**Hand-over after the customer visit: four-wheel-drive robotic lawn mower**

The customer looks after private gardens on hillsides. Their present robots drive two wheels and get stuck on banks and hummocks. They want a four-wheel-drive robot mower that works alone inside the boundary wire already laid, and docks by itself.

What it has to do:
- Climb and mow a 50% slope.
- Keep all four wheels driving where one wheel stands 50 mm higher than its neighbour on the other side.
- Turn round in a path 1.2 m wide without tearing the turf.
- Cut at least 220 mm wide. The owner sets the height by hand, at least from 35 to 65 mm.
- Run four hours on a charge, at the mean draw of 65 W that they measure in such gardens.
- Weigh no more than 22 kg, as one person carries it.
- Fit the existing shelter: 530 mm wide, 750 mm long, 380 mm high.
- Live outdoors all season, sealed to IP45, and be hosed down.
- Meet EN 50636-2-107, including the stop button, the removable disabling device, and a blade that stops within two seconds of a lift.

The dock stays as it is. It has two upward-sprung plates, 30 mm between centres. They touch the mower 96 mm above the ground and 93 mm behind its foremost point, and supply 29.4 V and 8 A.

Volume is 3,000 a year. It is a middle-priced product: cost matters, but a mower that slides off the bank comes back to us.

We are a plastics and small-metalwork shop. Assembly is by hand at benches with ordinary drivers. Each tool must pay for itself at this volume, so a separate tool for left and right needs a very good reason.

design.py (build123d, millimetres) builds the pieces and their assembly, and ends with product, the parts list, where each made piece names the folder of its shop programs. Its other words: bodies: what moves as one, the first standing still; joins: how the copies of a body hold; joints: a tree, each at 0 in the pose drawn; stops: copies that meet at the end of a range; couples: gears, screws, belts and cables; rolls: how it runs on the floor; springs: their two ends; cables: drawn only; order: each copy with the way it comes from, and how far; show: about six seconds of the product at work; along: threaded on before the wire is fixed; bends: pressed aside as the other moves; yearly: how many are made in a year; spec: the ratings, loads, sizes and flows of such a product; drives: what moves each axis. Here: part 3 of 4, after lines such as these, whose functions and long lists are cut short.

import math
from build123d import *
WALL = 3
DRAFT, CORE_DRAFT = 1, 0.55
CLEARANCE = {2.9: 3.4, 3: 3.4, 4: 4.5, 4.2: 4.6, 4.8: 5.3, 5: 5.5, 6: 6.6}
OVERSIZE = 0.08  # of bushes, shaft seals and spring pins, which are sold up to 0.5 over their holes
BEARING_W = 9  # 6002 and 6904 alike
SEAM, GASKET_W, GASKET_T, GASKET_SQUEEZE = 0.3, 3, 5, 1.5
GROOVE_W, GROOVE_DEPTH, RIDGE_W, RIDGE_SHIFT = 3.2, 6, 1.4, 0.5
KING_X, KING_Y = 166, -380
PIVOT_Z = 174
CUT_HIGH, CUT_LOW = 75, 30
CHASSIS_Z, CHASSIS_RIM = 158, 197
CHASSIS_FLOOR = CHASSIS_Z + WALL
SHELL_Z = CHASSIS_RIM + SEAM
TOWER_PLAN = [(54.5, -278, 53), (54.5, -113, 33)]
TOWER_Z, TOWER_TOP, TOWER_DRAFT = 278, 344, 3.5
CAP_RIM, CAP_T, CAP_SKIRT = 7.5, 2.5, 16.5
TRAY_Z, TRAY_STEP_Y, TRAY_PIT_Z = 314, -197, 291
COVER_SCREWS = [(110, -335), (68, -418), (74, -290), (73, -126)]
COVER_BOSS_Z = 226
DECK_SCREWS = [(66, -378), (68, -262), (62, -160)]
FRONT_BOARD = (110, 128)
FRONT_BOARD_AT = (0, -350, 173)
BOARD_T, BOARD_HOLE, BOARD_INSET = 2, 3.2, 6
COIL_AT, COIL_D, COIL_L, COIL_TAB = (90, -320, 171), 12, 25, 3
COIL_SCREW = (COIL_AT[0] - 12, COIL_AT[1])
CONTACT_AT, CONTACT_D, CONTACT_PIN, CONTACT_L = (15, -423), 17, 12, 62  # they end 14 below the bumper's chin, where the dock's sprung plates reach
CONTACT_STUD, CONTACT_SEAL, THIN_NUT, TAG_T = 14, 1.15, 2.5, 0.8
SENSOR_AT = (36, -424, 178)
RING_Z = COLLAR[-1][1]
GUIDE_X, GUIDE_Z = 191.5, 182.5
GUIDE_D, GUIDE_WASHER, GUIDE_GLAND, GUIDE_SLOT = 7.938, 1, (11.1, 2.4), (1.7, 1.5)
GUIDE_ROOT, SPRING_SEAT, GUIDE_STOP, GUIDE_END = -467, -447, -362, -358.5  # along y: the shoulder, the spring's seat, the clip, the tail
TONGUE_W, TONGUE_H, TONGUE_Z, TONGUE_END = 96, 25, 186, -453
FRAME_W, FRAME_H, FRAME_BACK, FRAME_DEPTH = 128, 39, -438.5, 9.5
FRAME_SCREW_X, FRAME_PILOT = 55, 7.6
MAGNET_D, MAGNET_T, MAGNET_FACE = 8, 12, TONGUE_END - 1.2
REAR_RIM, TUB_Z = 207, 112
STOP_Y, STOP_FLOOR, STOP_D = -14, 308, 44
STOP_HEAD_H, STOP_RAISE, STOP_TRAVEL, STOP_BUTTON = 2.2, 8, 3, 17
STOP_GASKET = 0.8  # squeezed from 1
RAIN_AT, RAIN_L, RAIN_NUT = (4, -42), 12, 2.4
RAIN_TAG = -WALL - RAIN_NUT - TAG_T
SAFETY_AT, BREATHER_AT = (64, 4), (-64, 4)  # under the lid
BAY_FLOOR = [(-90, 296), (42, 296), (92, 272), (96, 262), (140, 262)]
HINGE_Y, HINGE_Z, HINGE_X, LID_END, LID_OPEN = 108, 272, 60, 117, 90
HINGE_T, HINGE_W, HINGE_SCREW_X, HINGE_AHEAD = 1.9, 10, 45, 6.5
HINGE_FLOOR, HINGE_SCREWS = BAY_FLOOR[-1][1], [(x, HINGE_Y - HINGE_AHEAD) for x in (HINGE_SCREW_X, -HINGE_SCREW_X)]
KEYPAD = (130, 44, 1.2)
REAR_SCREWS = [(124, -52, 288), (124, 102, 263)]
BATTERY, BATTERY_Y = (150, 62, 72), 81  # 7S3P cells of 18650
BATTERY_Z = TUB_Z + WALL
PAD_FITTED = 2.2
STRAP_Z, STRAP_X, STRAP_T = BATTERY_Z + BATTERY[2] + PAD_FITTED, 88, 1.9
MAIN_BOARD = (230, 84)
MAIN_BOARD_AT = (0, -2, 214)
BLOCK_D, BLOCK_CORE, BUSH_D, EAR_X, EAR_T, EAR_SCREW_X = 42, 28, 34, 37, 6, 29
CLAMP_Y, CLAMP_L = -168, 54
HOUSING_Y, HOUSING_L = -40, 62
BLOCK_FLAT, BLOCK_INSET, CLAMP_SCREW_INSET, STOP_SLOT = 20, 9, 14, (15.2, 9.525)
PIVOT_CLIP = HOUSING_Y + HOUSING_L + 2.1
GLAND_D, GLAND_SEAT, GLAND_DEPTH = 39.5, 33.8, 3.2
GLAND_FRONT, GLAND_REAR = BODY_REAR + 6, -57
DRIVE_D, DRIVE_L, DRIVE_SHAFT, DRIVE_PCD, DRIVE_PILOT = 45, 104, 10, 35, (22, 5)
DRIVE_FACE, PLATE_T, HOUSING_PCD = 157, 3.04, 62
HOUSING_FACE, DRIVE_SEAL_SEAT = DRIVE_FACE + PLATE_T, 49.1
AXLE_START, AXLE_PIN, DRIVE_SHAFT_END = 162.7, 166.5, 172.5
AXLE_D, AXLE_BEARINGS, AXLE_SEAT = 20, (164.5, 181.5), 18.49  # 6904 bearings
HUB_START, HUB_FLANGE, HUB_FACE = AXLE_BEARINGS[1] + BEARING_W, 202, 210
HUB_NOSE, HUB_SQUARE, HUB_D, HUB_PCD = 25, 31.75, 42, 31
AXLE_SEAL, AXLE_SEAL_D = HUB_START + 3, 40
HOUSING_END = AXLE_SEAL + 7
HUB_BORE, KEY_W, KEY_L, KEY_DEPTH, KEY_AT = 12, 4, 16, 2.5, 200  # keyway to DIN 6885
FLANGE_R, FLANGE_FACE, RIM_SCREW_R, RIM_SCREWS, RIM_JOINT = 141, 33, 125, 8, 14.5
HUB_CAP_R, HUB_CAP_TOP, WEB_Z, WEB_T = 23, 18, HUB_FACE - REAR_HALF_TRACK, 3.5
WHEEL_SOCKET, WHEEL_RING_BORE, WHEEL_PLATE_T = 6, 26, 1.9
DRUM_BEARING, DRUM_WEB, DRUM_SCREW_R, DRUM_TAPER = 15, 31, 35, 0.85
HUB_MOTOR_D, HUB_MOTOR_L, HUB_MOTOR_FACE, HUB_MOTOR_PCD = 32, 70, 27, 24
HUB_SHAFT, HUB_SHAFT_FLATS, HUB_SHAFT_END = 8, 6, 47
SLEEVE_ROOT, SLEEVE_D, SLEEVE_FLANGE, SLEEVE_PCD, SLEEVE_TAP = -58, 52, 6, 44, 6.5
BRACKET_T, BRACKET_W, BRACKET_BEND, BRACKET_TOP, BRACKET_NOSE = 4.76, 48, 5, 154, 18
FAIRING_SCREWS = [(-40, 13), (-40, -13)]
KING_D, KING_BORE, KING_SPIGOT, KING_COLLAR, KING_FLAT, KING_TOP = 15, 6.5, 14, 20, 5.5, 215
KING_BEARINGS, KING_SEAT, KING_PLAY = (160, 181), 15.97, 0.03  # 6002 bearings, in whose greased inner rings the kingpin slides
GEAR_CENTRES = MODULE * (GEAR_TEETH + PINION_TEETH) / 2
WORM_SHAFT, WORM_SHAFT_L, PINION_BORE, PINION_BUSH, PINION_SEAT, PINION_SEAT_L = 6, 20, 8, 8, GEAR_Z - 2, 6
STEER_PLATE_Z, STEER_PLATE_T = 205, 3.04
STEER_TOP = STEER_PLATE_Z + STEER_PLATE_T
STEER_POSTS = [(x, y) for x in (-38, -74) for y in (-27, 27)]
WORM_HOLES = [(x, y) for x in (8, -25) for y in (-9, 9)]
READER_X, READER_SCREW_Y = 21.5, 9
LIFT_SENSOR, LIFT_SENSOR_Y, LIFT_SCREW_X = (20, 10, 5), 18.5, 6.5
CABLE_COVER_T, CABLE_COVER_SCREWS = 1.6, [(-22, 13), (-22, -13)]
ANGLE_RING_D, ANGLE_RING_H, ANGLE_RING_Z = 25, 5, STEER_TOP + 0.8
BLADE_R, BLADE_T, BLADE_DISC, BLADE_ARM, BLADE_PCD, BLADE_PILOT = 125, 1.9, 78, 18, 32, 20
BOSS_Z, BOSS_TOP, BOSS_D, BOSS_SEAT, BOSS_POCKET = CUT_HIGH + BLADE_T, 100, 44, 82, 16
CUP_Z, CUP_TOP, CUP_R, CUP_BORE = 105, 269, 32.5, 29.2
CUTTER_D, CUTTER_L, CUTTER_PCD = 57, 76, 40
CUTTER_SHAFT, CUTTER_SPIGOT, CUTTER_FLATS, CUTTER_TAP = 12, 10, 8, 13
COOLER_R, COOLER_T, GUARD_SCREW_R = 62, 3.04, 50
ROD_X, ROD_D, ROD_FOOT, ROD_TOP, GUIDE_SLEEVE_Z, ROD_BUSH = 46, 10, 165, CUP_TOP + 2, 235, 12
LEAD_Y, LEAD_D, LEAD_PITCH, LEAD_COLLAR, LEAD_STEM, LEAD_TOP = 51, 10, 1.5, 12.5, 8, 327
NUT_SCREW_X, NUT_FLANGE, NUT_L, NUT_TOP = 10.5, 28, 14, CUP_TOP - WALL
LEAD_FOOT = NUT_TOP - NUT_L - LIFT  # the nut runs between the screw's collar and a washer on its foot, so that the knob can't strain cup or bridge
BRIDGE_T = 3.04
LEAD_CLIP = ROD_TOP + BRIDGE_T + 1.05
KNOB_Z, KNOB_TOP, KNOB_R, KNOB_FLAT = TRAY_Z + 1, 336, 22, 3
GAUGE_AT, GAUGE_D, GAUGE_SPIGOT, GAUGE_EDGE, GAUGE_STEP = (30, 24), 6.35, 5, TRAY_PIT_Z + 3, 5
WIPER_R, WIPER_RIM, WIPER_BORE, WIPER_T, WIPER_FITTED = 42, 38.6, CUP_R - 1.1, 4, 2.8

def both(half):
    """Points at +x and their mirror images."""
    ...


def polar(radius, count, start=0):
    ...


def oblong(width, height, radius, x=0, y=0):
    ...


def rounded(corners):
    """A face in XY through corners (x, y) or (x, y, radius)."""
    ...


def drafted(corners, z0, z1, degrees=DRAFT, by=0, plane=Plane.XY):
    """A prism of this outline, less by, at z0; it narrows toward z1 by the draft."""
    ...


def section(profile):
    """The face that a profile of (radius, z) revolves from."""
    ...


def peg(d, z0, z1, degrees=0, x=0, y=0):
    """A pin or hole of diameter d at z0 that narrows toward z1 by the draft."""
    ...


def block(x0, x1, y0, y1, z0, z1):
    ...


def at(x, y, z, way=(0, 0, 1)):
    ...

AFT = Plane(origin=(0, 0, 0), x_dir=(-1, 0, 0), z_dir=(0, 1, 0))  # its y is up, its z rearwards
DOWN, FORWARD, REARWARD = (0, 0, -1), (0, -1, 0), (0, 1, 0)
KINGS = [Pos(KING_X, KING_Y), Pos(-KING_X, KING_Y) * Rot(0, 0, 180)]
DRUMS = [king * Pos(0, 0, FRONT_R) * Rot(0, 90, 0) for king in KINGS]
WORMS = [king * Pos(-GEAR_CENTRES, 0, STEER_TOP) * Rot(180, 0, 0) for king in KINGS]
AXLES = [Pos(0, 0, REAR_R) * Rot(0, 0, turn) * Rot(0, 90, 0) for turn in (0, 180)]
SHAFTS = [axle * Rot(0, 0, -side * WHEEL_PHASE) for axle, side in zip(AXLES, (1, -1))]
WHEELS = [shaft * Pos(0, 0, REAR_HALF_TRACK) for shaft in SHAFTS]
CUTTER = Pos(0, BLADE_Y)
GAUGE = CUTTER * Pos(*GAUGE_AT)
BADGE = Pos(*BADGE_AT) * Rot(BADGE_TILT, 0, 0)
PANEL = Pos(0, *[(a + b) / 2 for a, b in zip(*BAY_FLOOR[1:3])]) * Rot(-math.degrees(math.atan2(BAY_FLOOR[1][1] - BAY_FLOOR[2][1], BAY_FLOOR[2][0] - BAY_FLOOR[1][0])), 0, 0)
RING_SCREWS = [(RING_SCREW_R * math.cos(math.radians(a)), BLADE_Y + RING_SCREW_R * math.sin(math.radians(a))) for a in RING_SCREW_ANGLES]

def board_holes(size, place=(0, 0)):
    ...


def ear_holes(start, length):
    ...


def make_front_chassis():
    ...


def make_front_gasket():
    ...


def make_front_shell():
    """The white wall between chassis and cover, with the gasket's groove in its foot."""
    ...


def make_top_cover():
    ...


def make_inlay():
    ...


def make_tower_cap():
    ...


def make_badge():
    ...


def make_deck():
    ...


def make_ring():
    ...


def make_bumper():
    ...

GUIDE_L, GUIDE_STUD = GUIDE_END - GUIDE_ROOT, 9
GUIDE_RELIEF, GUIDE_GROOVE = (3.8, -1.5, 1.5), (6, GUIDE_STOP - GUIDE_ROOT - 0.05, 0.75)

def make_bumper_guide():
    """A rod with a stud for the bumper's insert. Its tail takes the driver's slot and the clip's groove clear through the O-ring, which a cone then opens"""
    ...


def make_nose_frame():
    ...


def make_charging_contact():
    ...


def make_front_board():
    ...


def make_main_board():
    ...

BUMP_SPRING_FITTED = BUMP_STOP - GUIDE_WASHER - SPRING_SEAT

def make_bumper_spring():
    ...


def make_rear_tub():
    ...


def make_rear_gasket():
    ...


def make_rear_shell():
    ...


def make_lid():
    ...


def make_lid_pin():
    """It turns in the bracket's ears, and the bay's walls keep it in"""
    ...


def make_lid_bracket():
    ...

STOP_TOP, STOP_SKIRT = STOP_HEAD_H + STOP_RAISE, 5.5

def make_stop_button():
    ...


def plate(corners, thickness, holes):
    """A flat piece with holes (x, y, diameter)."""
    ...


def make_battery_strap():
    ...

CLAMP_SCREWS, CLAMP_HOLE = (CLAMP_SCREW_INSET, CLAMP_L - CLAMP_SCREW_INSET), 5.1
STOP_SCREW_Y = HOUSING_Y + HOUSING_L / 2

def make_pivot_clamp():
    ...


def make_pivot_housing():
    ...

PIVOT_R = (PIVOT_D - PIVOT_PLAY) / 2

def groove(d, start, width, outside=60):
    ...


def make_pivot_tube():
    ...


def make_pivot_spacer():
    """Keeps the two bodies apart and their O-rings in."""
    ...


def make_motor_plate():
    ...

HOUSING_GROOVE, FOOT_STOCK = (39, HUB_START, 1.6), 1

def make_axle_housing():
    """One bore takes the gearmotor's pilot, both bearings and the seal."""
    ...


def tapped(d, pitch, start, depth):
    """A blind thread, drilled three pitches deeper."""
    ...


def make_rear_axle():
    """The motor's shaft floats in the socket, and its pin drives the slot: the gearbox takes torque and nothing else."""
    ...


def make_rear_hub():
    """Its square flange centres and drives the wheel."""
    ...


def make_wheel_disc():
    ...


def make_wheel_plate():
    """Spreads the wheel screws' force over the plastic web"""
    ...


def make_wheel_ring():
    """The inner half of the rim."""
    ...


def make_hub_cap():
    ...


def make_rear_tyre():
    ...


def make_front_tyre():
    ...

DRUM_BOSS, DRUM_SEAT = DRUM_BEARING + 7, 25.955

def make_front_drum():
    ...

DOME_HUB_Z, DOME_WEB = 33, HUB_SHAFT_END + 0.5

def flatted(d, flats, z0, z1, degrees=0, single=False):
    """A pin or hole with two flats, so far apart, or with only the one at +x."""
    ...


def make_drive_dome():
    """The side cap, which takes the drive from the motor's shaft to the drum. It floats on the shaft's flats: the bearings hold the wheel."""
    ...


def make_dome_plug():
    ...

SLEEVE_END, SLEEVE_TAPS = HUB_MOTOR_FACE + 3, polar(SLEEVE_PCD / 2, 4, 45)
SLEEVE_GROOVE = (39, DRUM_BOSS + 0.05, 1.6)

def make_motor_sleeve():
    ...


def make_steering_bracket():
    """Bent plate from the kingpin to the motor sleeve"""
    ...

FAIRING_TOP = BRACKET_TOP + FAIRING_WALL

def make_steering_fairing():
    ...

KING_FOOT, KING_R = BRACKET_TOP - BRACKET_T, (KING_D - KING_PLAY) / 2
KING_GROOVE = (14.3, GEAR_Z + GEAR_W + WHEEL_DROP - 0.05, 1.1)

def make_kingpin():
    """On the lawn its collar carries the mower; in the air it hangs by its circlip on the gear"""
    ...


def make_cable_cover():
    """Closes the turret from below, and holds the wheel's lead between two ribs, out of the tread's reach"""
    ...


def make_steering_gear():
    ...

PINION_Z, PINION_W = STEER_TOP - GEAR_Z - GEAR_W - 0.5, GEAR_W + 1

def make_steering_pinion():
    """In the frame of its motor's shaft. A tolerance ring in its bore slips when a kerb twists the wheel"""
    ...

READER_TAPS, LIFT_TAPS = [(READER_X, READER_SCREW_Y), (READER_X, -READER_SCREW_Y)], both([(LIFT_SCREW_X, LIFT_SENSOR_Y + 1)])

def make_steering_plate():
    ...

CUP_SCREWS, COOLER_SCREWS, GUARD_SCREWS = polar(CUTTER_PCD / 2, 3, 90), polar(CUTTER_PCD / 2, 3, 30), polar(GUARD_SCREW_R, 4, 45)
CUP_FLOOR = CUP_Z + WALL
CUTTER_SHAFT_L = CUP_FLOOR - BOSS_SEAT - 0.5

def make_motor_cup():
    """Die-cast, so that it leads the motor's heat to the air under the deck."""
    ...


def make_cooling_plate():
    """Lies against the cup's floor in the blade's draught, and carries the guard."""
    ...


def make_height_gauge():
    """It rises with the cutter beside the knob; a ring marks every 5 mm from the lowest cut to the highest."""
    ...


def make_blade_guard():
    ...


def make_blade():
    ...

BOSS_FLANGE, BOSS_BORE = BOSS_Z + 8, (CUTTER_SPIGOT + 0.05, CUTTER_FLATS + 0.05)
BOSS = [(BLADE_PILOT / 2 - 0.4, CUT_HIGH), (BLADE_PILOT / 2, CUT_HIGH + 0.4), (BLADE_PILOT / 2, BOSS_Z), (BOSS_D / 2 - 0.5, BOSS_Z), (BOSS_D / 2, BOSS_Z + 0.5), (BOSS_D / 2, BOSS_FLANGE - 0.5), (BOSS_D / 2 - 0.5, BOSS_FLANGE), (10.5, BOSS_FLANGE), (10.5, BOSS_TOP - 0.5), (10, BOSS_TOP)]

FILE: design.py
def make_blade_boss():
    with BuildPart() as boss:
        revolve(section([(0, BOSS_SEAT), (BOSS_POCKET / 2, BOSS_SEAT), (BOSS_POCKET / 2, CUT_HIGH), *BOSS, (0, BOSS_TOP)]), Axis.Z)
        add([peg(5, BOSS_Z, BOSS_FLANGE, 0, *p) for p in polar(BLADE_PCD / 2, 4)], mode=Mode.SUBTRACT)
        add(flatted(*BOSS_BORE, BOSS_SEAT, BOSS_TOP), mode=Mode.SUBTRACT)
    return boss.part


ROD_R = ROD_D / 2 - 0.01
ROD = [(ROD_R - 0.5, ROD_FOOT), (ROD_R, ROD_FOOT + 0.5), (ROD_R, ROD_TOP - 0.5), (ROD_R - 0.5, ROD_TOP)]
ROD_TAP = 11


def make_guide_rod():
    with BuildPart() as rod:
        revolve(section([(0, ROD_FOOT), *ROD, (0, ROD_TOP)]), Axis.Z)
        add(tapped(5, 0.8, ROD_FOOT, ROD_TAP) + tapped(5, 0.8, ROD_TOP, -ROD_TAP), mode=Mode.SUBTRACT)
    return rod.part

BRIDGE = [(ROD_X + 8, -8, 6), (ROD_X + 8, 10, 8), (14, LEAD_Y + 12, 10), (-14, LEAD_Y + 12, 10), (-ROD_X - 8, 10, 8), (-ROD_X - 8, -8, 6), (-ROD_X + 10, -8, 5), (-12, 30, 12), (12, 30, 12), (ROD_X - 10, -8, 5)], BRIDGE_T, both([(ROD_X, 0, CLEARANCE[5])])
BRIDGE_RELIEFS = [*both([(NUT_SCREW_X, LEAD_Y, 7)]), (*GAUGE_AT, GAUGE_D + 1)]


def make_height_bridge():
    return plate(*BRIDGE[:2], BRIDGE[2] + BRIDGE_RELIEFS + [(0, LEAD_Y, LEAD_STEM + 2)])


LEAD_SHOULDER = ROD_TOP + BRIDGE_T + 1 - 5.5 - 0.1
STEM_R = LEAD_STEM / 2 - 0.015
LEAD = [(LEAD_D / 2 - 1, LEAD_FOOT), (LEAD_D / 2, LEAD_FOOT + 1), (LEAD_D / 2, NUT_TOP), (LEAD_COLLAR / 2, NUT_TOP), (LEAD_COLLAR / 2, LEAD_SHOULDER), (STEM_R, LEAD_SHOULDER), (STEM_R, LEAD_TOP - 0.5), (STEM_R - 0.5, LEAD_TOP)]
LEAD_GROOVE, LEAD_RELIEF = (6, LEAD_CLIP, 0.9), (7.8, NUT_TOP - 3, 3)
LEAD_TAP, LEAD_FOOT_TAP, KNOB_FLAT_Z = 9, 11, KNOB_Z - 0.5


def make_height_screw():
    with BuildPart() as screw:
        revolve(section([(0, LEAD_FOOT), *LEAD, (0, LEAD_TOP)]), Axis.Z)
        revolve([groove(*LEAD_GROOVE), groove(*LEAD_RELIEF)], Axis.Z, mode=Mode.SUBTRACT)
        add([*tapped(3, 0.5, LEAD_TOP, -LEAD_TAP), *tapped(4, 0.7, LEAD_FOOT, LEAD_FOOT_TAP), block(KNOB_FLAT, 6, -6, 6, KNOB_FLAT_Z, LEAD_TOP)], mode=Mode.SUBTRACT)
    return screw.part


NUT_FLANGE_T = 4
NUT = [(6.5, NUT_TOP - NUT_L), (7, NUT_TOP - NUT_L + 0.5), (7, NUT_TOP - NUT_FLANGE_T), (NUT_FLANGE / 2, NUT_TOP - NUT_FLANGE_T), (NUT_FLANGE / 2, NUT_TOP - 0.4), (NUT_FLANGE / 2 - 0.4, NUT_TOP)]


def make_height_nut():
    with BuildPart() as nut:
        revolve(section([(LEAD_D / 2, NUT_TOP - NUT_L), *NUT, (LEAD_D / 2, NUT_TOP)]), Axis.Z)
        add([peg(3, NUT_TOP - NUT_FLANGE_T, NUT_TOP, 0, x) for x in (NUT_SCREW_X, -NUT_SCREW_X)], mode=Mode.SUBTRACT)
    return nut.part


KNOB_SEAT = LEAD_TOP + 2.5


def make_height_knob():
    lobes = [(*polar(KNOB_R + 4 if k % 2 else KNOB_R - 7, 12)[k], 4 if k % 2 else 5) for k in range(12)]
    with BuildPart() as star:
        add(drafted(lobes, KNOB_Z + 2, KNOB_TOP, DRAFT))
        add(drafted(lobes, KNOB_Z + 2, KNOB_TOP - 2.2, DRAFT, 2.2), mode=Mode.SUBTRACT)
        add(peg(12.6, KNOB_Z, KNOB_TOP - 1, -DRAFT))
        add(flatted(LEAD_STEM + 0.2, 2 * KNOB_FLAT + 0.22, KNOB_Z, LEAD_TOP, CORE_DRAFT, True), mode=Mode.SUBTRACT)
        add([peg(CLEARANCE[3], LEAD_TOP, KNOB_SEAT), peg(7.4, KNOB_SEAT, KNOB_TOP, -2)], mode=Mode.SUBTRACT)
    return star.part


def make_wiper():
    with BuildPart() as ring:
        with BuildSketch():
            Circle(WIPER_RIM)
            Circle(WIPER_BORE, mode=Mode.SUBTRACT)
        extrude(amount=WIPER_T)
    return ring.part


# ---------------------------------------------------------------- bought parts

def turned(profile):
    with BuildPart() as part:
        revolve(section(profile), Axis.Z)
    return part.part


def sleeve(outside, bore, length, start=0):
    return turned([(bore / 2, start), (outside / 2, start), (outside / 2, start + length), (bore / 2, start + length)])


def screw(head, d, length, socket, point=0.4):
    """head: its profile from the shank up; socket: across flats, and its floor."""
    with BuildPart() as part:
        revolve(section([(0, -length), (d / 2 - point, -length), (d / 2, -length + (point if point < 1 else 0.8 * d)), *head, (0, head[-1][1])]), Axis.Z)
        with BuildSketch(Plane.XY.offset(socket[1])):
            if point < 1:
                RegularPolygon(socket[0] / 2, 6, major_radius=False)
            else:
                Rectangle(socket[0], d / 5)
                Rectangle(d / 5, socket[0])
        extrude(amount=d * 2, mode=Mode.SUBTRACT)
    return part.part


def make_tapping_screw(d, length):
    return screw([(d / 2, 0), (0.95 * d, 0), (0.95 * d, 0.48 * d), (0.62 * d, 0.83 * d)], d, length, (d, 0.35 * d), 0.4 * d)


def make_cap_screw(d, length):
    head, key = {3: (5.5, 2.5), 4: (7, 3), 5: (8.5, 4), 6: (10, 5)}[d]
    return screw([(d / 2, 0), (head / 2, 0), (head / 2, 0.9 * d), (head / 2 - 0.08 * d, d)], d, length, (key, d / 2))


def make_button_screw(d, length):
    return screw([(d / 2, 0), (0.95 * d, 0), (0.95 * d, 0.08 * d), (0.75 * d, 0.35 * d), (0.42 * d, 0.55 * d)], d, length, ({3: 2, 4: 2.5, 5: 3}[d], 0.15 * d))


def make_countersunk_screw(d, length):
    return screw([(d / 2, -0.62 * d), (1.12 * d, 0)], d, length, ({3: 2, 4: 2.5}[d], -0.4 * d))


def make_nut(d, flats, height):
    with BuildPart() as nut:
        with BuildSketch():
            RegularPolygon(flats / 2, 6, major_radius=False)
            Circle(d / 2, mode=Mode.SUBTRACT)
        extrude(amount=height)
    return nut.part


def make_lock_nut():
    with BuildPart() as nut:
        add([make_nut(5, 8, 4.7), turned([(2.5, 4.7), (3.75, 4.7), (3.2, 6.2), (2.5, 6.2)])])
    return nut.part


def make_circlip(bore, outside, thickness, gap):
    with BuildPart() as clip:
        with BuildSketch():
            Circle(outside / 2)
            Circle(bore / 2, mode=Mode.SUBTRACT)
            with Locations((outside / 2, 0)):
                Rectangle(outside, gap, mode=Mode.SUBTRACT)
        extrude(amount=thickness)
    return clip.part


def make_flanged_bush(bore, outside, length, flange, thickness):
    return turned([(bore / 2 + 0.02, thickness - length), (outside / 2, thickness - length), (outside / 2, 0), (flange / 2, 0), (flange / 2, thickness), (bore / 2 + 0.02, thickness)])


def make_o_ring(bore, cord):
    with BuildPart() as ring:
        Torus((bore + cord) / 2, cord / 2)
    return ring.part


def make_shaft_seal():
    lip, rim = HUB_NOSE / 2, (AXLE_SEAL_D + OVERSIZE) / 2
    return turned([(lip, 0), (rim, 0), (rim, 7), (rim - 1.5, 7), (rim - 1.5, 1.5), (lip + 2.2, 1.5), (lip + 2.2, 5.8), (lip + 1, 6), (lip, 5), (lip + 0.8, 1.5)])


def make_grommet():
    r = KING_BORE / 2 + 0.1
    return turned([(2, -8), (r - 0.5, -8), (r, -7), (r, 0), (4.5, 0), (4.5, 1.5), (2, 1.5)])


def make_cap_seal():
    with BuildPart() as band:
        add(drafted(both(TOWER_PLAN), TOWER_TOP - CAP_T, TOWER_TOP - CAP_T - 6, 2, CAP_SKIRT - 2))
        add(drafted(both(TOWER_PLAN), TOWER_TOP - CAP_T, TOWER_TOP - CAP_T - 6, 2, CAP_SKIRT), mode=Mode.SUBTRACT)
    return band.part


def make_key():
    with BuildPart() as key:
        with BuildSketch(Plane.YZ):
            SlotOverall(KEY_L, KEY_W, rotation=90)
        extrude(amount=KEY_W)
    return key.part


def motor_case(d, length, shaft, pilot, holes, thread, gearbox=0, pilot_l=2):
    """A round motor behind its face at z = 0; the shaft points to +z."""
    r, step = d / 2, gearbox or 8
    with BuildPart() as case:
        revolve(section([(shaft / 2 + 0.05, -12), (shaft / 2 + 0.05, pilot_l), (pilot / 2 - 0.3, pilot_l), (pilot / 2, pilot_l - 0.3), (pilot / 2, 0), (r - 0.5, 0), (r, -0.5), (r, -step), (r - 1, -step), (r - 1, 8 - length), (r, 8 - length), (r, 1.5 - length), (r - 1.5, -length), (0, -length), (0, -12)]), Axis.Z)
        add([peg(thread, 0, -2 * thread - 1, 0, *p) for p in holes], mode=Mode.SUBTRACT)
    return case.part


def make_rear_gearmotor():
    return motor_case(DRIVE_D, DRIVE_L, DRIVE_SHAFT, DRIVE_PILOT[0] - 0.04, polar(DRIVE_PCD / 2, 4), 4, 48, DRIVE_PILOT[1])


def make_rear_gearmotor_shaft():
    with BuildPart() as shaft:
        add(peg(DRIVE_SHAFT - 0.02, -11.9, DRIVE_SHAFT_END - DRIVE_FACE))
        add(at(0, 0, AXLE_PIN - DRIVE_FACE, REARWARD) * peg(4, -6, 6), mode=Mode.SUBTRACT)
    return shaft.part


def make_hub_gearmotor():
    return motor_case(HUB_MOTOR_D, HUB_MOTOR_L, HUB_SHAFT, 16, polar(HUB_MOTOR_PCD / 2, 4, 45), 3, 32)


def make_hub_gearmotor_shaft():
    shoulder = DOME_HUB_Z - 1 - HUB_MOTOR_FACE
    with BuildPart() as shaft:
        add([peg(HUB_SHAFT, -11.9, shoulder), flatted(HUB_SHAFT, HUB_SHAFT_FLATS, shoulder, HUB_SHAFT_END - HUB_MOTOR_FACE)])
    return shaft.part


def make_blade_motor():
    return motor_case(CUTTER_D, CUTTER_L, CUTTER_SHAFT, 25, polar(CUTTER_PCD / 2, 6, 30), 4)


def make_blade_motor_shaft():
    shoulder = CUP_FLOOR - BOSS_TOP
    with BuildPart() as shaft:
        add([peg(CUTTER_SHAFT, -11.9, shoulder), flatted(CUTTER_SPIGOT, CUTTER_FLATS, shoulder, CUTTER_SHAFT_L)])
        add(peg(5, CUTTER_SHAFT_L, CUTTER_SHAFT_L - CUTTER_TAP), mode=Mode.SUBTRACT)
    return shaft.part


def make_steering_motor():
    with BuildPart() as motor:
        with BuildSketch():
            with Locations((-8.5, 0)):
                RectangleRounded(46, 32, 3)
        extrude(amount=-25)
        add([peg(10, 0, 0.8), at(0, 0, -12.5, (-1, 0, 0)) * peg(24.4, 31, 62.5), at(0, 0, -12.5, (-1, 0, 0)) * peg(9.8, 62, 64.9)])
        add([block(-70.5, -62, y - 0.25, y + 0.25, -13.9, -11.1) for y in (8, -8)])
        add([peg(6.1, 1, -25), *[peg(3, 0, -5, 0, *p) for p in WORM_HOLES]], mode=Mode.SUBTRACT)
    return motor.part


def make_steering_motor_shaft():
    r = WORM_SHAFT / 2
    return turned([(0, -25), (r, -25), (r, WORM_SHAFT_L - 0.5), (r - 0.5, WORM_SHAFT_L), (0, WORM_SHAFT_L)])


def make_angle_ring():
    with BuildPart() as ring:
        add(sleeve(ANGLE_RING_D, KING_D + 0.04, ANGLE_RING_H))
        add(at(0, 0, ANGLE_RING_H / 2, (1, 0, 0)) * peg(3, 0, ANGLE_RING_D), mode=Mode.SUBTRACT)
    return ring.part


def make_set_screw(d, length):
    return screw([(d / 2, 0)], d, length, (d / 2, -0.65 * d), 0.12 * d)


def make_angle_reader():
    return plate(oblong(14, 26, 2, READER_X - 1), 5, [(*p, CLEARANCE[3]) for p in READER_TAPS])


def make_lift_sensor():
    return plate(oblong(*LIFT_SENSOR[:2], 1, 0, LIFT_SENSOR_Y), LIFT_SENSOR[2], [(*p, CLEARANCE[3]) for p in LIFT_TAPS])


def make_bump_sensor():
    return plate(oblong(20, 9, 1.5), 5, [(0, 0, CLEARANCE[2.9])])


def make_boundary_coil():
    reach = COIL_AT[0] - COIL_SCREW[0]
    with BuildPart() as coil:
        add(plate(oblong(reach + 4, 8, 2, reach / 2 + 2), COIL_TAB, [(reach, 0, CLEARANCE[2.9])]))
        add(peg(COIL_D, 0, COIL_L))
    return coil.part


def make_stop_switch():
    return turned([(0, -30), (9.5, -30), (9.5, -16), (11, -16), (11, 0), (12.5, 0), (12.5, 1.4), (11.7, STOP_HEAD_H), (STOP_BUTTON / 2 + 0.1, STOP_HEAD_H), (STOP_BUTTON / 2 + 0.1, -4 - STOP_TRAVEL), (0, -4 - STOP_TRAVEL)])


def make_key_switch():
    return turned([(0, -24), (7, -24), (7, -12), (8, -12), (8, 0), (10, 0), (10, 1.4), (9.4, 2), (4.05, 2), (4.05, -14), (0, -14)])


def make_safety_key():
    with BuildPart() as key:
        revolve(section([(0, -13.5), (3.2, -13.5), (4, -12.5), (4, 2), (9, 2), (9, 4.5), (0, 4.5)]), Axis.Z)
        extrude(Plane.XZ * rounded(both([(7, 4), (9, 14, 3)])), 2, both=True)
    return key.part


def make_slab(size, radius):
    with BuildPart() as slab:
        with BuildSketch():
            RectangleRounded(*size[:2], radius)
        extrude(amount=size[2])
    return slab.part


def make_keypad():
    with BuildPart() as pad:
        add(make_slab(KEYPAD, 4))
        add([peg(13, KEYPAD[2], KEYPAD[2] + 0.5, 45, x, -5) for x in range(-48, 49, 24)] + [peg(4, KEYPAD[2], KEYPAD[2] + 0.3, 45, x, 12) for x in range(-48, 49, 16)])
    return pad.part


FLIP = Rot(180, 0, 0)
UPRIGHT = Location(AFT)
HINGE = Pos(0, HINGE_Y - HINGE_AHEAD, HINGE_FLOOR)
STOP = Pos(0, STOP_Y, STOP_FLOOR + STOP_GASKET)
SAFETY = Pos(*SAFETY_AT, BAY_FLOOR[0][1] + STOP_GASKET)
ELECTRODES = [Pos(*p, STOP_FLOOR) for p in both([RAIN_AT])]
GUIDES = [at(x, GUIDE_ROOT, GUIDE_Z, REARWARD) for x in (GUIDE_X, -GUIDE_X)]
SPRINGS = [guide * Pos(0, 0, SPRING_SEAT - GUIDE_ROOT) for guide in GUIDES]
STEER_PLATES = [KINGS[0] * Pos(0, 0, STEER_PLATE_Z), KINGS[1] * Pos(0, 0, STEER_TOP) * FLIP]
LIFTS = [Pos(x, KING_Y, STEER_TOP) for x in (KING_X, -KING_X)]
RODS = [CUTTER * Pos(x, 0) for x in (ROD_X, -ROD_X)]
LEAD_AT = CUTTER * Pos(0, LEAD_Y)
CUTTER_FACE = CUTTER * Pos(0, 0, CUP_FLOOR) * Rot(180, 0, 0)
BRACKET_BACK = SLEEVE_ROOT - BRACKET_T

if __name__ == "__main__":
    cover_screw, small_screw, short_screw, block_screw, plate_screw = make_tapping_screw(4.2, 16), make_tapping_screw(2.9, 9.5), make_tapping_screw(2.9, 13), make_tapping_screw(4.8, 19), make_tapping_screw(4.2, 13)
    m3_short, m3, m4_long, m5, m5_long = make_button_screw(3, 6), make_button_screw(3, 8), make_button_screw(4, 10), make_button_screw(5, 10), make_button_screw(5, 12)
    sunk_m3, sunk_m4, axle_screw, cooler_screw, electrode, rain_nut = make_countersunk_screw(3, 6), make_countersunk_screw(4, 10), make_cap_screw(5, 16), make_button_screw(4, 12), make_cap_screw(3, RAIN_L), make_nut(3, 5.5, RAIN_NUT)
    king_inner, king_outer = sleeve(20.4, KING_D, BEARING_W), sleeve(32, 21, BEARING_W)
    axle_inner, axle_outer = sleeve(28.2, AXLE_D, BEARING_W), sleeve(37, 28.8, BEARING_W)
    drum_inner, drum_outer = sleeve(44.2, 40, 7), sleeve(52, 44.8, 7)
    rod_bush, pivot_bush, pivot_seal = make_flanged_bush(ROD_D, ROD_BUSH + OVERSIZE, 10, 18, 1), make_flanged_bush(30, BUSH_D + OVERSIZE, 26, 42, 2), make_o_ring(29.6, 2.4)
    contact, contact_nut, contact_tag, coil, sensor, magnet = make_charging_contact(), make_nut(5, 8, THIN_NUT), sleeve(10, 5.3, TAG_T), make_boundary_coil(), make_bump_sensor(), turned([(0, 0), (MAGNET_D / 2, 0), (MAGNET_D / 2, MAGNET_T), (0, MAGNET_T)])
    guide_rod, guide_insert, spring, rod, e_clip = make_bumper_guide(), sleeve(6, 5, 10, -10), make_bumper_spring(), make_guide_rod(), make_circlip(6, 12, 0.7, 5.2)
    bracket, kingpin, fairing, motor_sleeve, gear, pinion, steering_plate = make_steering_bracket(), make_kingpin(), make_steering_fairing(), make_motor_sleeve(), make_steering_gear(), make_steering_pinion(), make_steering_plate()
    king_clip, angle_ring, reader, worm, worm_shaft = make_circlip(14.3, 20, 1, 2), make_angle_ring(), make_angle_reader(), make_steering_motor(), make_steering_motor_shaft()
    pinion_bush, slip_ring, lift_sensor, cable_cover = make_flanged_bush(WORM_SHAFT, PINION_BUSH + OVERSIZE, 6, 12, 1), sleeve(PINION_BORE + OVERSIZE, WORM_SHAFT - OVERSIZE / 2, PINION_W - 1, PINION_Z + 0.5), make_lift_sensor(), make_cable_cover()
    hub_motor, hub_shaft, drum, front_tyre, dome, plug, drum_ring = make_hub_gearmotor(), make_hub_gearmotor_shaft(), make_front_drum(), make_front_tyre(), make_drive_dome(), make_dome_plug(), make_circlip(SLEEVE_GROOVE[0], 43.6, 1.5, 4)
    gearmotor, gearmotor_shaft, motor_plate, axle_housing, axle, hub = make_rear_gearmotor(), make_rear_gearmotor_shaft(), make_motor_plate(), make_axle_housing(), make_rear_axle(), make_rear_hub()
    drive_pin, key, axle_clip, axle_seal, large_washer = sleeve(4 + OVERSIZE, 2.4, 18, -9), make_key(), make_circlip(31.8, HOUSING_GROOVE[0], 1.5, 5), make_shaft_seal(), sleeve(15, 5.3, 1.2)
    disc, wheel_plate, wheel_ring, rear_tyre, hub_cap = make_wheel_disc(), make_wheel_plate(), make_wheel_ring(), make_rear_tyre(), make_hub_cap()
    assembly = Compound(children=[
        Location() * make_front_chassis(),  # Front chassis-1
        Pos(0, 0, SHELL_Z + GROOVE_DEPTH - GASKET_T + GASKET_SQUEEZE / 2) * make_front_gasket(),  # Front gasket-1
        Location() * make_front_shell(),  # Front shell-1
        Location() * make_top_cover(),  # Top cover-1
        Location() * make_inlay(),  # Inlay-1
        Location() * make_tower_cap(),  # Tower cap-1
        Location() * make_cap_seal(),  # Cap seal-1
        BADGE * make_badge(),  # Badge-1
        *[at(*p, COVER_BOSS_Z - WALL, DOWN) * cover_screw for p in both(COVER_SCREWS)],  # Cover screw
        Location() * make_deck(),  # Deck-1
        Location() * make_ring(),  # Vent ring-1
        *[at(*p, CHASSIS_Z - WALL, DOWN) * cover_screw for p in both(DECK_SCREWS)],  # Deck screw
        *[at(*p, RING_Z - WALL, DOWN) * cover_screw for p in RING_SCREWS],  # Ring screw
        Location() * make_bumper(),  # Bumper-1
        *[guide * guide_insert for guide in GUIDES],  # Bumper insert
        *[guide * guide_rod for guide in GUIDES],  # Bumper guide
        *[Pos(x, GUIDE_STOP, GUIDE_Z) * UPRIGHT * Rot(0, 0, -90) * e_clip for x in (GUIDE_X, -GUIDE_X)],  # Guide clip
        *[place * spring for place in SPRINGS],  # Bumper spring
        *[place * Pos(0, 0, BUMP_SPRING_FITTED) * sleeve(14, 8.1, GUIDE_WASHER) for place in SPRINGS],  # Guide washer
        *[place * Pos(0, 0, BUMP_SPRING_FITTED + GUIDE_WASHER + GUIDE_GLAND[1] / 2) * make_o_ring(7.6, 1.9) for place in SPRINGS],  # Guide seal
        *[at(x, MAGNET_FACE, TONGUE_Z, FORWARD) * magnet for x in (SENSOR_AT[0], -SENSOR_AT[0])],  # Bumper magnet
        *[Pos(*p) * sensor for p in both([SENSOR_AT])],  # Bump sensor
        *[Pos(*p) * Pos(0, 0, 5) * short_screw for p in both([SENSOR_AT])],  # Sensor screw
        Location(Plane.XZ.offset(-FRAME_BACK)) * Pos(0, TONGUE_Z) * make_nose_frame(),  # Nose frame-1
        *[at(x, FRAME_BACK - 2.5, TONGUE_Z, FORWARD) * small_screw for x in (FRAME_SCREW_X, -FRAME_SCREW_X)],  # Frame screw
        *[Pos(*p, CHASSIS_Z) * contact for p in both([CONTACT_AT])],  # Charging contact
        *[Pos(*p, CHASSIS_Z + CONTACT_SEAL / 2) * make_o_ring(5, 1.5) for p in both([CONTACT_AT])],  # Contact seal
        *[Pos(*p, CHASSIS_FLOOR) * contact_nut for p in both([CONTACT_AT])],  # Contact nut
        *[Pos(*p, CHASSIS_FLOOR + THIN_NUT) * contact_tag for p in both([CONTACT_AT])],  # Contact terminal
        *[Pos(*p, CHASSIS_FLOOR + THIN_NUT + TAG_T) * make_lock_nut() for p in both([CONTACT_AT])],  # Terminal nut
        *[Pos(*p) * Rot(0, 0, turn) * coil for p, turn in zip(both([COIL_AT]), (180, 0))],  # Boundary coil
        *[Pos(*p, COIL_AT[2] + COIL_TAB) * small_screw for p in both([COIL_SCREW])],  # Coil screw
        Pos(*FRONT_BOARD_AT) * make_front_board(),  # Front board-1
        *[Pos(*p, place[2] + BOARD_T) * small_screw for size, place in ((FRONT_BOARD, FRONT_BOARD_AT), (MAIN_BOARD, MAIN_BOARD_AT)) for p in board_holes(size, place)],  # Board screw
        *[king * Pos(0, 0, z) * king_outer for king in KINGS for z in KING_BEARINGS],  # Kingpin bearing outer
        *[king * Pos(0, 0, z) * king_inner for king in KINGS for z in KING_BEARINGS],  # Kingpin bearing inner
        *[king * sleeve(20, 15.2, KING_BEARINGS[1] - KING_BEARINGS[0] - BEARING_W, KING_BEARINGS[0] + BEARING_W) for king in KINGS],  # Bearing spacer
        *[king * kingpin for king in KINGS],  # Kingpin
        *[king * Pos(0, 0, KING_TOP) * make_grommet() for king in KINGS],  # Kingpin grommet
        *[king * bracket for king in KINGS],  # Steering bracket
        *[king * fairing for king in KINGS],  # Steering fairing
        *[king * Pos(*p, FAIRING_TOP) * sunk_m3 for king in KINGS for p in FAIRING_SCREWS],  # Fairing screw
        *[king * cable_cover for king in KINGS],  # Cable cover
        *[king * Pos(*p, KING_FOOT - 2) * FLIP * m3_short for king in KINGS for p in CABLE_COVER_SCREWS],  # Cable cover screw
        *[king * gear for king in KINGS],  # Steering gear
        *[king * Pos(0, 0, KING_GROOVE[1] + 0.05) * king_clip for king in KINGS],  # Kingpin circlip
        *[king * Pos(0, 0, ANGLE_RING_Z) * angle_ring for king in KINGS],  # Angle ring
        *[king * at(KING_FLAT + 6, 0, ANGLE_RING_Z + ANGLE_RING_H / 2, (1, 0, 0)) * make_set_screw(3, 6) for king in KINGS],  # Ring set screw
        *[place * steering_plate for place in STEER_PLATES],  # Steering plate
        *[king * Pos(*p, STEER_TOP) * plate_screw for king in KINGS for p in STEER_POSTS],  # Plate screw
        *[king * Pos(0, 0, STEER_TOP) * reader for king in KINGS],  # Angle reader
        *[king * Pos(*p, STEER_TOP + 5) * m3 for king in KINGS for p in READER_TAPS],  # Reader screw
        *[place * lift_sensor for place in LIFTS],  # Lift sensor
        *[place * Pos(*p, LIFT_SENSOR[2]) * m3 for place in LIFTS for p in LIFT_TAPS],  # Lift sensor screw
        *[place * worm for place in WORMS],  # Steering motor
        *[place * worm_shaft for place in WORMS],  # Steering motor shaft
        *[place * pinion for place in WORMS],  # Steering pinion
        *[place * slip_ring for place in WORMS],  # Tolerance ring
        *[king * Pos(-GEAR_CENTRES, 0, PINION_SEAT) * pinion_bush for king in KINGS],  # Pinion bush
        *[place * Pos(*p, STEER_PLATE_T) * m3_short for place in WORMS for p in WORM_HOLES],  # Steering motor screw
        *[place * motor_sleeve for place in DRUMS],  # Motor sleeve
        *[place * Pos(*p, BRACKET_BACK) * FLIP * m4_long for place in DRUMS for p in SLEEVE_TAPS],  # Sleeve screw
        *[place * Pos(0, 0, HUB_MOTOR_FACE) * hub_motor for place in DRUMS],  # Front gearmotor
        *[place * Pos(0, 0, HUB_MOTOR_FACE) * hub_shaft for place in DRUMS],  # Front gearmotor shaft
        *[place * Pos(*p, SLEEVE_END) * m3 for place in DRUMS for p in polar(HUB_MOTOR_PCD / 2, 4, 45)],  # Front gearmotor screw
        *[place * Pos(0, 0, z) * drum_inner for place in DRUMS for z in (-DRUM_BOSS, DRUM_BEARING)],  # Drum bearing inner
        *[place * Pos(0, 0, z) * drum_outer for place in DRUMS for z in (-DRUM_BOSS, DRUM_BEARING)],  # Drum bearing outer
        *[place * drum for place in DRUMS],  # Front drum
        *[place * front_tyre for place in DRUMS],  # Front tyre
        *[place * dome for place in DRUMS],  # Drive dome
        *[place * Pos(*p, DRUM_WEB) * FLIP * short_screw for place in DRUMS for p in polar(DRUM_SCREW_R, 4, 45)],  # Dome screw
        *[place * Pos(0, 0, SLEEVE_GROOVE[1] + 0.05) * drum_ring for place in DRUMS],  # Drum snap ring
        *[place * plug for place in DRUMS],  # Dome plug
        CUTTER * Pos(0, 0, CHASSIS_Z + (WIPER_FITTED - WIPER_T) / 2) * make_wiper(),  # Wiper-1
        *[place * rod for place in RODS],  # Guide rod
        *[place * Pos(0, 0, ROD_FOOT - WALL) * FLIP * m5_long for place in RODS],  # Rod screw
        CUTTER * Pos(0, 0, ROD_TOP) * make_height_bridge(),  # Height bridge-1
        *[place * Pos(0, 0, ROD_TOP + BRIDGE_T) * m5_long for place in RODS],  # Bridge screw
        LEAD_AT * Pos(0, 0, ROD_TOP + BRIDGE_T) * make_flanged_bush(8, 10 + OVERSIZE, 5.5, 15, 1),  # Screw bush-1
        LEAD_AT * make_height_screw(),  # Height screw-1
        LEAD_AT * Pos(0, 0, LEAD_FOOT) * FLIP * sleeve(12, 4.3, 1),  # Lead stop washer-1
        LEAD_AT * Pos(0, 0, LEAD_FOOT - 1) * FLIP * m4_long,  # Lead stop screw-1
        LEAD_AT * Pos(0, 0, LEAD_CLIP + 0.05) * e_clip,  # Screw clip-1
        LEAD_AT * Pos(0, 0, TRAY_Z - 1.6) * make_o_ring(7.6, 2),  # Screw seal-1
        LEAD_AT * make_height_knob(),  # Height knob-1
        LEAD_AT * Pos(0, 0, KNOB_SEAT) * make_button_screw(3, 10),  # Knob screw-1
        CUTTER * make_motor_cup(),  # Motor cup-1
        GAUGE * make_height_gauge(),  # Height gauge-1
        *[place * end * rod_bush for place in RODS for end in (Pos(0, 0, CUP_TOP), Pos(0, 0, GUIDE_SLEEVE_Z) * FLIP)],  # Rod bush
        LEAD_AT * make_height_nut(),  # Height nut-1
        *[LEAD_AT * Pos(x, 0, CUP_TOP) * m3 for x in (NUT_SCREW_X, -NUT_SCREW_X)],  # Nut screw
        CUTTER_FACE * make_blade_motor(),  # Blade motor-1
        CUTTER_FACE * make_blade_motor_shaft(),  # Blade motor shaft-1
        *[CUTTER * Pos(*p, CUP_Z) * FLIP * m4_long for p in CUP_SCREWS],  # Blade motor screw
        CUTTER * Pos(0, 0, CUP_Z - COOLER_T) * make_cooling_plate(),  # Cooling plate-1
        *[CUTTER * Pos(*p, CUP_Z - COOLER_T) * FLIP * cooler_screw for p in COOLER_SCREWS],  # Cooling plate screw
        CUTTER * make_blade_guard(),  # Blade guard-1
        *[CUTTER * Pos(*p, CUP_Z - COOLER_T) * FLIP * plate_screw for p in GUARD_SCREWS],  # Guard screw
        CUTTER * make_blade_boss(),  # Blade boss-1
        CUTTER * Pos(0, 0, BOSS_SEAT) * FLIP * large_washer,  # Boss washer-1
        CUTTER * Pos(0, 0, BOSS_SEAT - 1.2) * FLIP * m5_long,  # Boss screw-1
        CUTTER * Pos(0, 0, CUT_HIGH) * make_blade(),  # Blade-1
        *[CUTTER * Pos(*p, CUT_HIGH) * FLIP * m5 for p in polar(BLADE_PCD / 2, 4)],  # Blade screw

        Pos(0, CLAMP_Y, PIVOT_Z) * UPRIGHT * make_pivot_clamp(),  # Pivot clamp-1
        Pos(0, CLAMP_Y, PIVOT_Z) * UPRIGHT * make_pivot_tube(),  # Pivot tube-1
        *[Pos(0, CLAMP_Y + z, PIVOT_Z + BLOCK_FLAT) * m5 for z in CLAMP_SCREWS],  # Clamp screw
        Pos(0, GLAND_FRONT + 0.15, PIVOT_Z) * UPRIGHT * make_pivot_spacer(),  # Pivot spacer-1
        *[Pos(0, y, PIVOT_Z) * UPRIGHT * pivot_seal for y in (GLAND_FRONT - GLAND_DEPTH / 2, GLAND_REAR + GLAND_DEPTH / 2)],  # Pivot seal
        Pos(0, HOUSING_Y, PIVOT_Z) * UPRIGHT * make_pivot_housing(),  # Pivot housing-1
        *[at(0, y, PIVOT_Z, way) * pivot_bush for y, way in ((HOUSING_Y, FORWARD), (HOUSING_Y + HOUSING_L, REARWARD))],  # Pivot bush
        Pos(0, STOP_SCREW_Y, PIVOT_Z + PIVOT_R) * make_cap_screw(5, 6),  # Swing stop-1
        at(0, PIVOT_CLIP + 0.05, PIVOT_Z, REARWARD) * make_circlip(28.6, 37, 1.5, 4),  # Pivot circlip-1
        *[Pos(*p, PIVOT_Z + EAR_T / 2) * block_screw for p in ear_holes(CLAMP_Y, CLAMP_L) + ear_holes(HOUSING_Y, HOUSING_L)],  # Block screw
        Location() * make_rear_tub(),  # Rear tub-1
        Pos(0, 0, REAR_RIM - GROOVE_DEPTH - GASKET_SQUEEZE / 2) * make_rear_gasket(),  # Rear gasket-1
        Location() * make_rear_shell(),  # Rear shell-1
        *[at(x, y, z - WALL, DOWN) * cover_screw for x, y, z in both(REAR_SCREWS)],  # Shell screw
        Location() * make_lid(),  # Lid-1
        HINGE * make_lid_bracket(),  # Lid bracket-1
        at(0, HINGE_Y, HINGE_Z, (1, 0, 0)) * make_lid_pin(),  # Lid pin-1
        *[Pos(*p, HINGE_FLOOR + HINGE_T) * plate_screw for p in HINGE_SCREWS],  # Lid bracket screw
        PANEL * make_keypad(),  # Keypad-1
        STOP * make_stop_switch(),  # Stop switch-1
        STOP * turned([(0, -4), (STOP_BUTTON / 2, -4), (STOP_BUTTON / 2, STOP_TOP), (0, STOP_TOP)]),  # Stop plunger-1
        STOP * sleeve(25, 22.1, 1, -(1 + STOP_GASKET) / 2),  # Stop switch gasket-1
        STOP * Pos(0, 0, -STOP_GASKET - WALL - 3) * make_nut(22, 25, 3),  # Stop switch nut-1
        STOP * make_stop_button(),  # Stop button-1
        *[place * Pos(0, 0, STOP_GASKET) * electrode for place in ELECTRODES],  # Rain electrode
        *[place * sleeve(6, 3, 1, (STOP_GASKET - 1) / 2) for place in ELECTRODES],  # Electrode seal
        *[place * Pos(0, 0, -WALL - RAIN_NUT) * rain_nut for place in ELECTRODES],  # Electrode nut
        *[place * sleeve(6, 3.2, TAG_T, RAIN_TAG) for place in ELECTRODES],  # Electrode terminal
        *[place * Pos(0, 0, RAIN_TAG - RAIN_NUT) * rain_nut for place in ELECTRODES],  # Electrode terminal nut
        SAFETY * make_key_switch(),  # Key switch-1
        SAFETY * make_safety_key(),  # Safety key-1
        SAFETY * sleeve(20, 16.1, 1, -(1 + STOP_GASKET) / 2),  # Key switch gasket-1
        SAFETY * Pos(0, 0, -STOP_GASKET - WALL - 3) * make_nut(16, 19, 3),  # Key switch nut-1
        Pos(*BREATHER_AT, BAY_FLOOR[0][1]) * turned([(0, 0), (6, 0), (6, 0.3), (0, 0.3)]),  # Breather-1
        Pos(0, BATTERY_Y, BATTERY_Z) * make_slab(BATTERY, 4),  # Battery-1
        Pos(0, BATTERY_Y, STRAP_Z - PAD_FITTED - 0.4) * make_slab((BATTERY[0] - 10, 25, 3), 1),  # Battery pad-1
        Pos(0, BATTERY_Y, STRAP_Z) * make_battery_strap(),  # Battery strap-1
        *[Pos(x, BATTERY_Y, STRAP_Z + STRAP_T) * plate_screw for x in (STRAP_X, -STRAP_X)],  # Strap screw
        Pos(*MAIN_BOARD_AT) * make_main_board(),  # Main board-1
        *[place * Pos(0, 0, DRIVE_FACE) * gearmotor for place in AXLES],  # Rear gearmotor
        *[place * Pos(0, 0, DRIVE_FACE) * gearmotor_shaft for place in SHAFTS],  # Rear gearmotor shaft
        *[place * Pos(0, 0, DRIVE_FACE - GLAND_DEPTH / 2) * make_o_ring(44.5, 2.5) for place in AXLES],  # Drive seal
        *[place * Pos(0, 0, DRIVE_FACE) * motor_plate for place in AXLES],  # Motor plate
        *[place * Pos(*p, HOUSING_FACE) * sunk_m4 for place in AXLES for p in polar(DRIVE_PCD / 2, 4)],  # Rear gearmotor screw
        *[place * axle_housing for place in AXLES],  # Axle housing
        *[place * Pos(*p, HOUSING_FACE + 4) * block_screw for place in AXLES for p in polar(HOUSING_PCD / 2, 4, 45)],  # Housing screw
        *[place * Pos(0, 0, z) * axle_outer for place in AXLES for z in AXLE_BEARINGS],  # Axle bearing outer
        *[place * Pos(0, 0, z) * axle_inner for place in AXLES for z in AXLE_BEARINGS],  # Axle bearing inner
        *[place * sleeve(24, AXLE_D + 0.2, AXLE_BEARINGS[1] - AXLE_BEARINGS[0] - BEARING_W, AXLE_BEARINGS[0] + BEARING_W) for place in AXLES],  # Axle spacer
        *[place * Pos(0, 0, HOUSING_GROOVE[1] + 0.05) * axle_clip for place in AXLES],  # Axle circlip
        *[place * Pos(0, 0, HOUSING_END) * FLIP * axle_seal for place in AXLES],  # Axle seal
        *[place * axle for place in SHAFTS],  # Rear axle
        *[place * at(0, 0, AXLE_PIN, REARWARD) * drive_pin for place in SHAFTS],  # Drive pin
        *[place * Pos(HUB_BORE / 2 - KEY_DEPTH, 0, KEY_AT) * key for place in SHAFTS],  # Hub key
        *[place * hub for place in SHAFTS],  # Rear hub
        *[place * Pos(0, 0, HUB_FACE) * large_washer for place in SHAFTS],  # Axle washer
        *[place * Pos(0, 0, HUB_FACE + 1.2) * axle_screw for place in SHAFTS],  # Axle screw
        *[place * disc for place in WHEELS],  # Wheel disc
        *[place * rear_tyre for place in WHEELS],  # Rear tyre
        *[place * wheel_ring for place in WHEELS],  # Wheel ring
        *[place * Pos(*p, RIM_JOINT - WALL) * FLIP * cover_screw for place in WHEELS for p in polar(RIM_SCREW_R, RIM_SCREWS)],  # Rim screw
        *[place * Pos(0, 0, WEB_Z + WEB_T) * wheel_plate for place in WHEELS],  # Wheel plate
        *[place * Pos(*p, WEB_Z + WEB_T + WHEEL_PLATE_T) * m5_long for place in WHEELS for p in polar(HUB_PCD / 2, 4, 45)],  # Wheel screw
        *[place * hub_cap for place in WHEELS],  # Hub cap
    ])


def made(name, material, finish, **more):
    return {name: {"folder": name.lower().replace(" ", "_"), "material": material, "finish": finish, **more}}


def bought(names, what, **more):
    return {name: {"bought": what, **more} for name in names.split(", ")}


def sealed_bearing(name, size, *grams):
    return {f"{name} bearing {ring}": {"bought": f"sealed ball bearing {size}", "material": "bearing steel", "finish": "ground steel", "grams": g} for ring, g in zip(("outer", "inner"), grams)}


def thread(d, pitch, start, end, male=False):
    return {"male": male, "d": d, "pitch": pitch, "from": list(start), "to": list(end)}


def face_threads(d, pitch, holes, depth):
    return [thread(d, pitch, (*p, 0), (*p, -depth)) for p in holes]


def each(names, *numbers):
    return [f"{name}-{k}" for name in names.split(", ") for k in numbers]


def half(names, side, count=1):
    """The copies of the left (1) or right (2) side, where each side has so many."""
    return each(names, *range((side - 1) * count + 1, side * count + 1))


def spot(place, x=0, y=0, z=0):
    return [round(v, 2) for v in (place * Pos(x, y, z)).position]


def way(place, x=0, y=0, z=1):
    return [round(v, 4) for v in (place * Pos(x, y, z)).position - place.position]


def put(copies_, direction=None, travel=30, **more):
    names = [copies_] if isinstance(copies_, str) else copies_
    return {"put": names, **({"from": list(direction), "travel": travel} if direction else {}), **more}


def group(name, *steps):
    return {"group": name, "steps": list(steps)}


WHITE, BLACK, RUBBER, STAINLESS, UP = "#e9e9ea plastic", "#2b2b2d plastic", "black rubber", "stainless steel", (0, 0, 1)
SIDES = {1: "left", 2: "right"}
REAR_MOTOR = "brushless planetary gear motor 45 mm, 24 V 40 W, 130:1, 30 rpm, 9 N m, three Hall sensors, sealed shaft, lead from the end cap"
FRONT_MOTOR = "brushless planetary gear motor 32 mm, 24 V 20 W, 51:1, 80 rpm, 1.6 N m, three Hall sensors, IP65"
BLADE_MOTOR = "brushless motor 57 mm, 24 V 120 W, 2800 rpm, 0.4 N m, sealed 12 mm shaft, Hall sensors and thermistor"
STEER_MOTOR = "worm gear motor 24 V 30 rpm, 0.5 N m, gearbox 46 x 32 x 25, round shaft 6 x 20, with suppressor"
ANGLE_SENSOR = "off-axis magnetic angle encoder, absolute, 5 V, ring 25 with bore 15 and a set screw"
STOP_SWITCH = "sealed push button 22 mm, momentary, normally closed, extended plunger, 24 V 5 A, IP67"
KEY_SWITCH = "safety key switch 16 mm with pull-out key in a detent, two poles, open without the key, 30 V 1 A, IP67"

pieces = {
    **made("Front chassis", "PP-GF30", BLACK), **made("Front gasket", "foam", "black foam"), **made("Front shell", "ASA", WHITE),
    **made("Top cover", "ASA", WHITE), **made("Inlay", "ASA", WHITE), **made("Tower cap", "PC", "#6a6a6c plastic"), **made("Badge", "ABS", "chrome"),
    **made("Deck", "PP", "#38383a plastic"), **made("Vent ring", "PP", BLACK), **made("Bumper", "PP", "#38383a plastic"), **made("Nose frame", "PC", "#141415 plastic"),
    **made("Bumper spring", "stainless steel 304", STAINLESS), **made("Bumper guide", "stainless steel 303", STAINLESS, threads=[thread(5, 0.8, (0, 0, -GUIDE_STUD), (0, 0, GUIDE_RELIEF[1]), True)]),
    **made("Charging contact", "stainless steel 303", STAINLESS, threads=[thread(5, 0.8, (0, 0, 2), (0, 0, CONTACT_STUD), True)]),
    **made("Front board", "FR4", "green"), **made("Main board", "FR4", "green"),
    **made("Kingpin", "stainless steel 304", STAINLESS), **made("Steering bracket", "stainless steel 304", STAINLESS), **made("Steering fairing", "PP", BLACK), **made("Cable cover", "PP", BLACK),
    **made("Steering gear", "acetal (POM)", "white plastic"), **made("Steering pinion", "brass C360", "brass"), **made("Steering plate", "aluminium 5052-H32", "aluminium"),
    **made("Motor sleeve", "aluminium A380", "aluminium"), **made("Front drum", "PBT-GF30", BLACK), **made("Front tyre", "rubber NR", RUBBER),
    **made("Drive dome", "PA6-GF30", BLACK), **made("Dome plug", "PP", BLACK),
    **made("Wiper", "foam", "black foam"), **made("Height bridge", "aluminium 5052-H32", "aluminium"),
    **made("Height screw", "stainless steel 303", STAINLESS, threads=[thread(LEAD_D, LEAD_PITCH, (0, 0, LEAD_FOOT), (0, 0, LEAD_RELIEF[1]), True)]),
    **made("Height nut", "brass C360", "brass", threads=[thread(LEAD_D, LEAD_PITCH, (0, 0, NUT_TOP - NUT_L), (0, 0, NUT_TOP))]),
    **made("Height knob", "PA6", BLACK), **made("Height gauge", "stainless steel 303", STAINLESS),
    **made("Motor cup", "aluminium A380", "aluminium"), **made("Cooling plate", "aluminium 5052-H32", "aluminium"), **made("Blade guard", "PP", BLACK),
    **made("Blade boss", "aluminium 6061-T6", "aluminium"), **made("Blade", "stainless steel 420", STAINLESS),
    **made("Pivot clamp", "aluminium 6063-T6", "aluminium"), **made("Pivot housing", "aluminium 6063-T6", "aluminium"),
    **made("Pivot tube", "stainless steel 303", STAINLESS), **made("Pivot spacer", "acetal (POM)", BLACK),
    **made("Rear tub", "PP-GF30", BLACK), **made("Rear gasket", "foam", "black foam"), **made("Rear shell", "ASA", WHITE), **made("Lid", "ASA", WHITE),
    **made("Lid bracket", "stainless steel 304", STAINLESS), **made("Lid pin", "stainless steel 303", STAINLESS), **made("Stop button", "ASA", "#d8232a plastic"), **made("Battery strap", "stainless steel 304", STAINLESS),
    **made("Motor plate", "aluminium 5052-H32", "aluminium"), **made("Axle housing", "aluminium A380", "aluminium"),
    **made("Rear axle", "stainless steel 303", STAINLESS), **made("Rear hub", "stainless steel 303", STAINLESS), **made("Wheel plate", "stainless steel 304", STAINLESS),
    **made("Wheel disc", "PP-GF30", BLACK), **made("Wheel ring", "PP-GF30", BLACK), **made("Rear tyre", "rubber NR", RUBBER), **made("Hub cap", "PP", "#141415 plastic"),
    # All machine screws have a locking patch to DIN 267-28, which these names don't say
    **bought("Cover screw, Deck screw, Ring screw, Shell screw, Rim screw", "TAPPING 4.2x16", finish=STAINLESS),
    **bought("Plate screw, Strap screw, Lid bracket screw, Guard screw", "TAPPING 4.2x13", finish=STAINLESS),
    **bought("Block screw, Housing screw", "TAPPING 4.8x19", finish=STAINLESS),
    **bought("Frame screw, Board screw, Coil screw", "TAPPING 2.9x9.5", finish=STAINLESS),
    **bought("Sensor screw, Dome screw", "TAPPING 2.9x13", finish=STAINLESS),
    **bought("Steering motor screw, Cable cover screw", "ISO7380 M3x6", finish=STAINLESS),
    **bought("Reader screw, Lift sensor screw, Front gearmotor screw, Nut screw", "ISO7380 M3x8", finish=STAINLESS),
    **bought("Knob screw", "ISO7380 M3x10", finish=STAINLESS),
    **bought("Sleeve screw, Blade motor screw, Lead stop screw", "ISO7380 M4x10", finish=STAINLESS),
    **bought("Cooling plate screw", "ISO7380 M4x12", finish=STAINLESS), **bought("Blade screw, Clamp screw", "ISO7380 M5x10", finish=STAINLESS),
    **bought("Rod screw, Bridge screw, Wheel screw, Boss screw", "ISO7380 M5x12", finish=STAINLESS),
    **bought("Fairing screw", "ISO10642 M3x6", finish=STAINLESS), **bought("Rear gearmotor screw", "ISO10642 M4x10", finish=STAINLESS),
    **bought("Swing stop", "ISO4762 M5x6", finish=STAINLESS), **bought("Axle screw", "ISO4762 M5x16", finish=STAINLESS),
    **bought("Contact nut", "ISO4035 M5", finish=STAINLESS), **bought("Terminal nut", "ISO7040 M5", finish=STAINLESS),
    **bought("Rain electrode", "ISO4762 M3x12", finish=STAINLESS), **bought("Electrode nut, Electrode terminal nut", "ISO4032 M3", finish=STAINLESS),
    **bought("Electrode seal", "flat rubber washer 3 x 6 x 1, EPDM", material="rubber", finish=RUBBER), **bought("Electrode terminal", "ring terminal M3 for 0.5 mm2", material="copper", finish="tin"),
    **bought("Bumper insert", "INSERT M5x10"), **bought("Bumper magnet", "MAGNET 8x12"),
    **bought("Screw clip, Guide clip", "DIN6799 6"), **bought("Screw seal", "ORING 7.6x2"), **bought("Pivot seal", "ORING 29.6x2.4"),
    **bought("Drive seal", "ORING 44.5x2.5"), **bought("Contact seal", "ORING 5x1.5"), **bought("Guide seal", "ORING 7.6x1.9"),
    **sealed_bearing("Kingpin", "6002-2RS, 15 x 32 x 9", 20, 10), **sealed_bearing("Axle", "6904-2RS, 20 x 37 x 9", 22, 15), **sealed_bearing("Drum", "6808-2RS, 40 x 52 x 7", 19, 13),
    **bought("Guide rod", "precision shaft 10 g6 x 106, stainless, both ends tapped M5", material="stainless steel 420", finish="ground steel", threads=[thread(5, 0.8, (0, 0, z), (0, 0, z + depth)) for z, depth in ((ROD_FOOT, ROD_TAP), (ROD_TOP, -ROD_TAP))]),
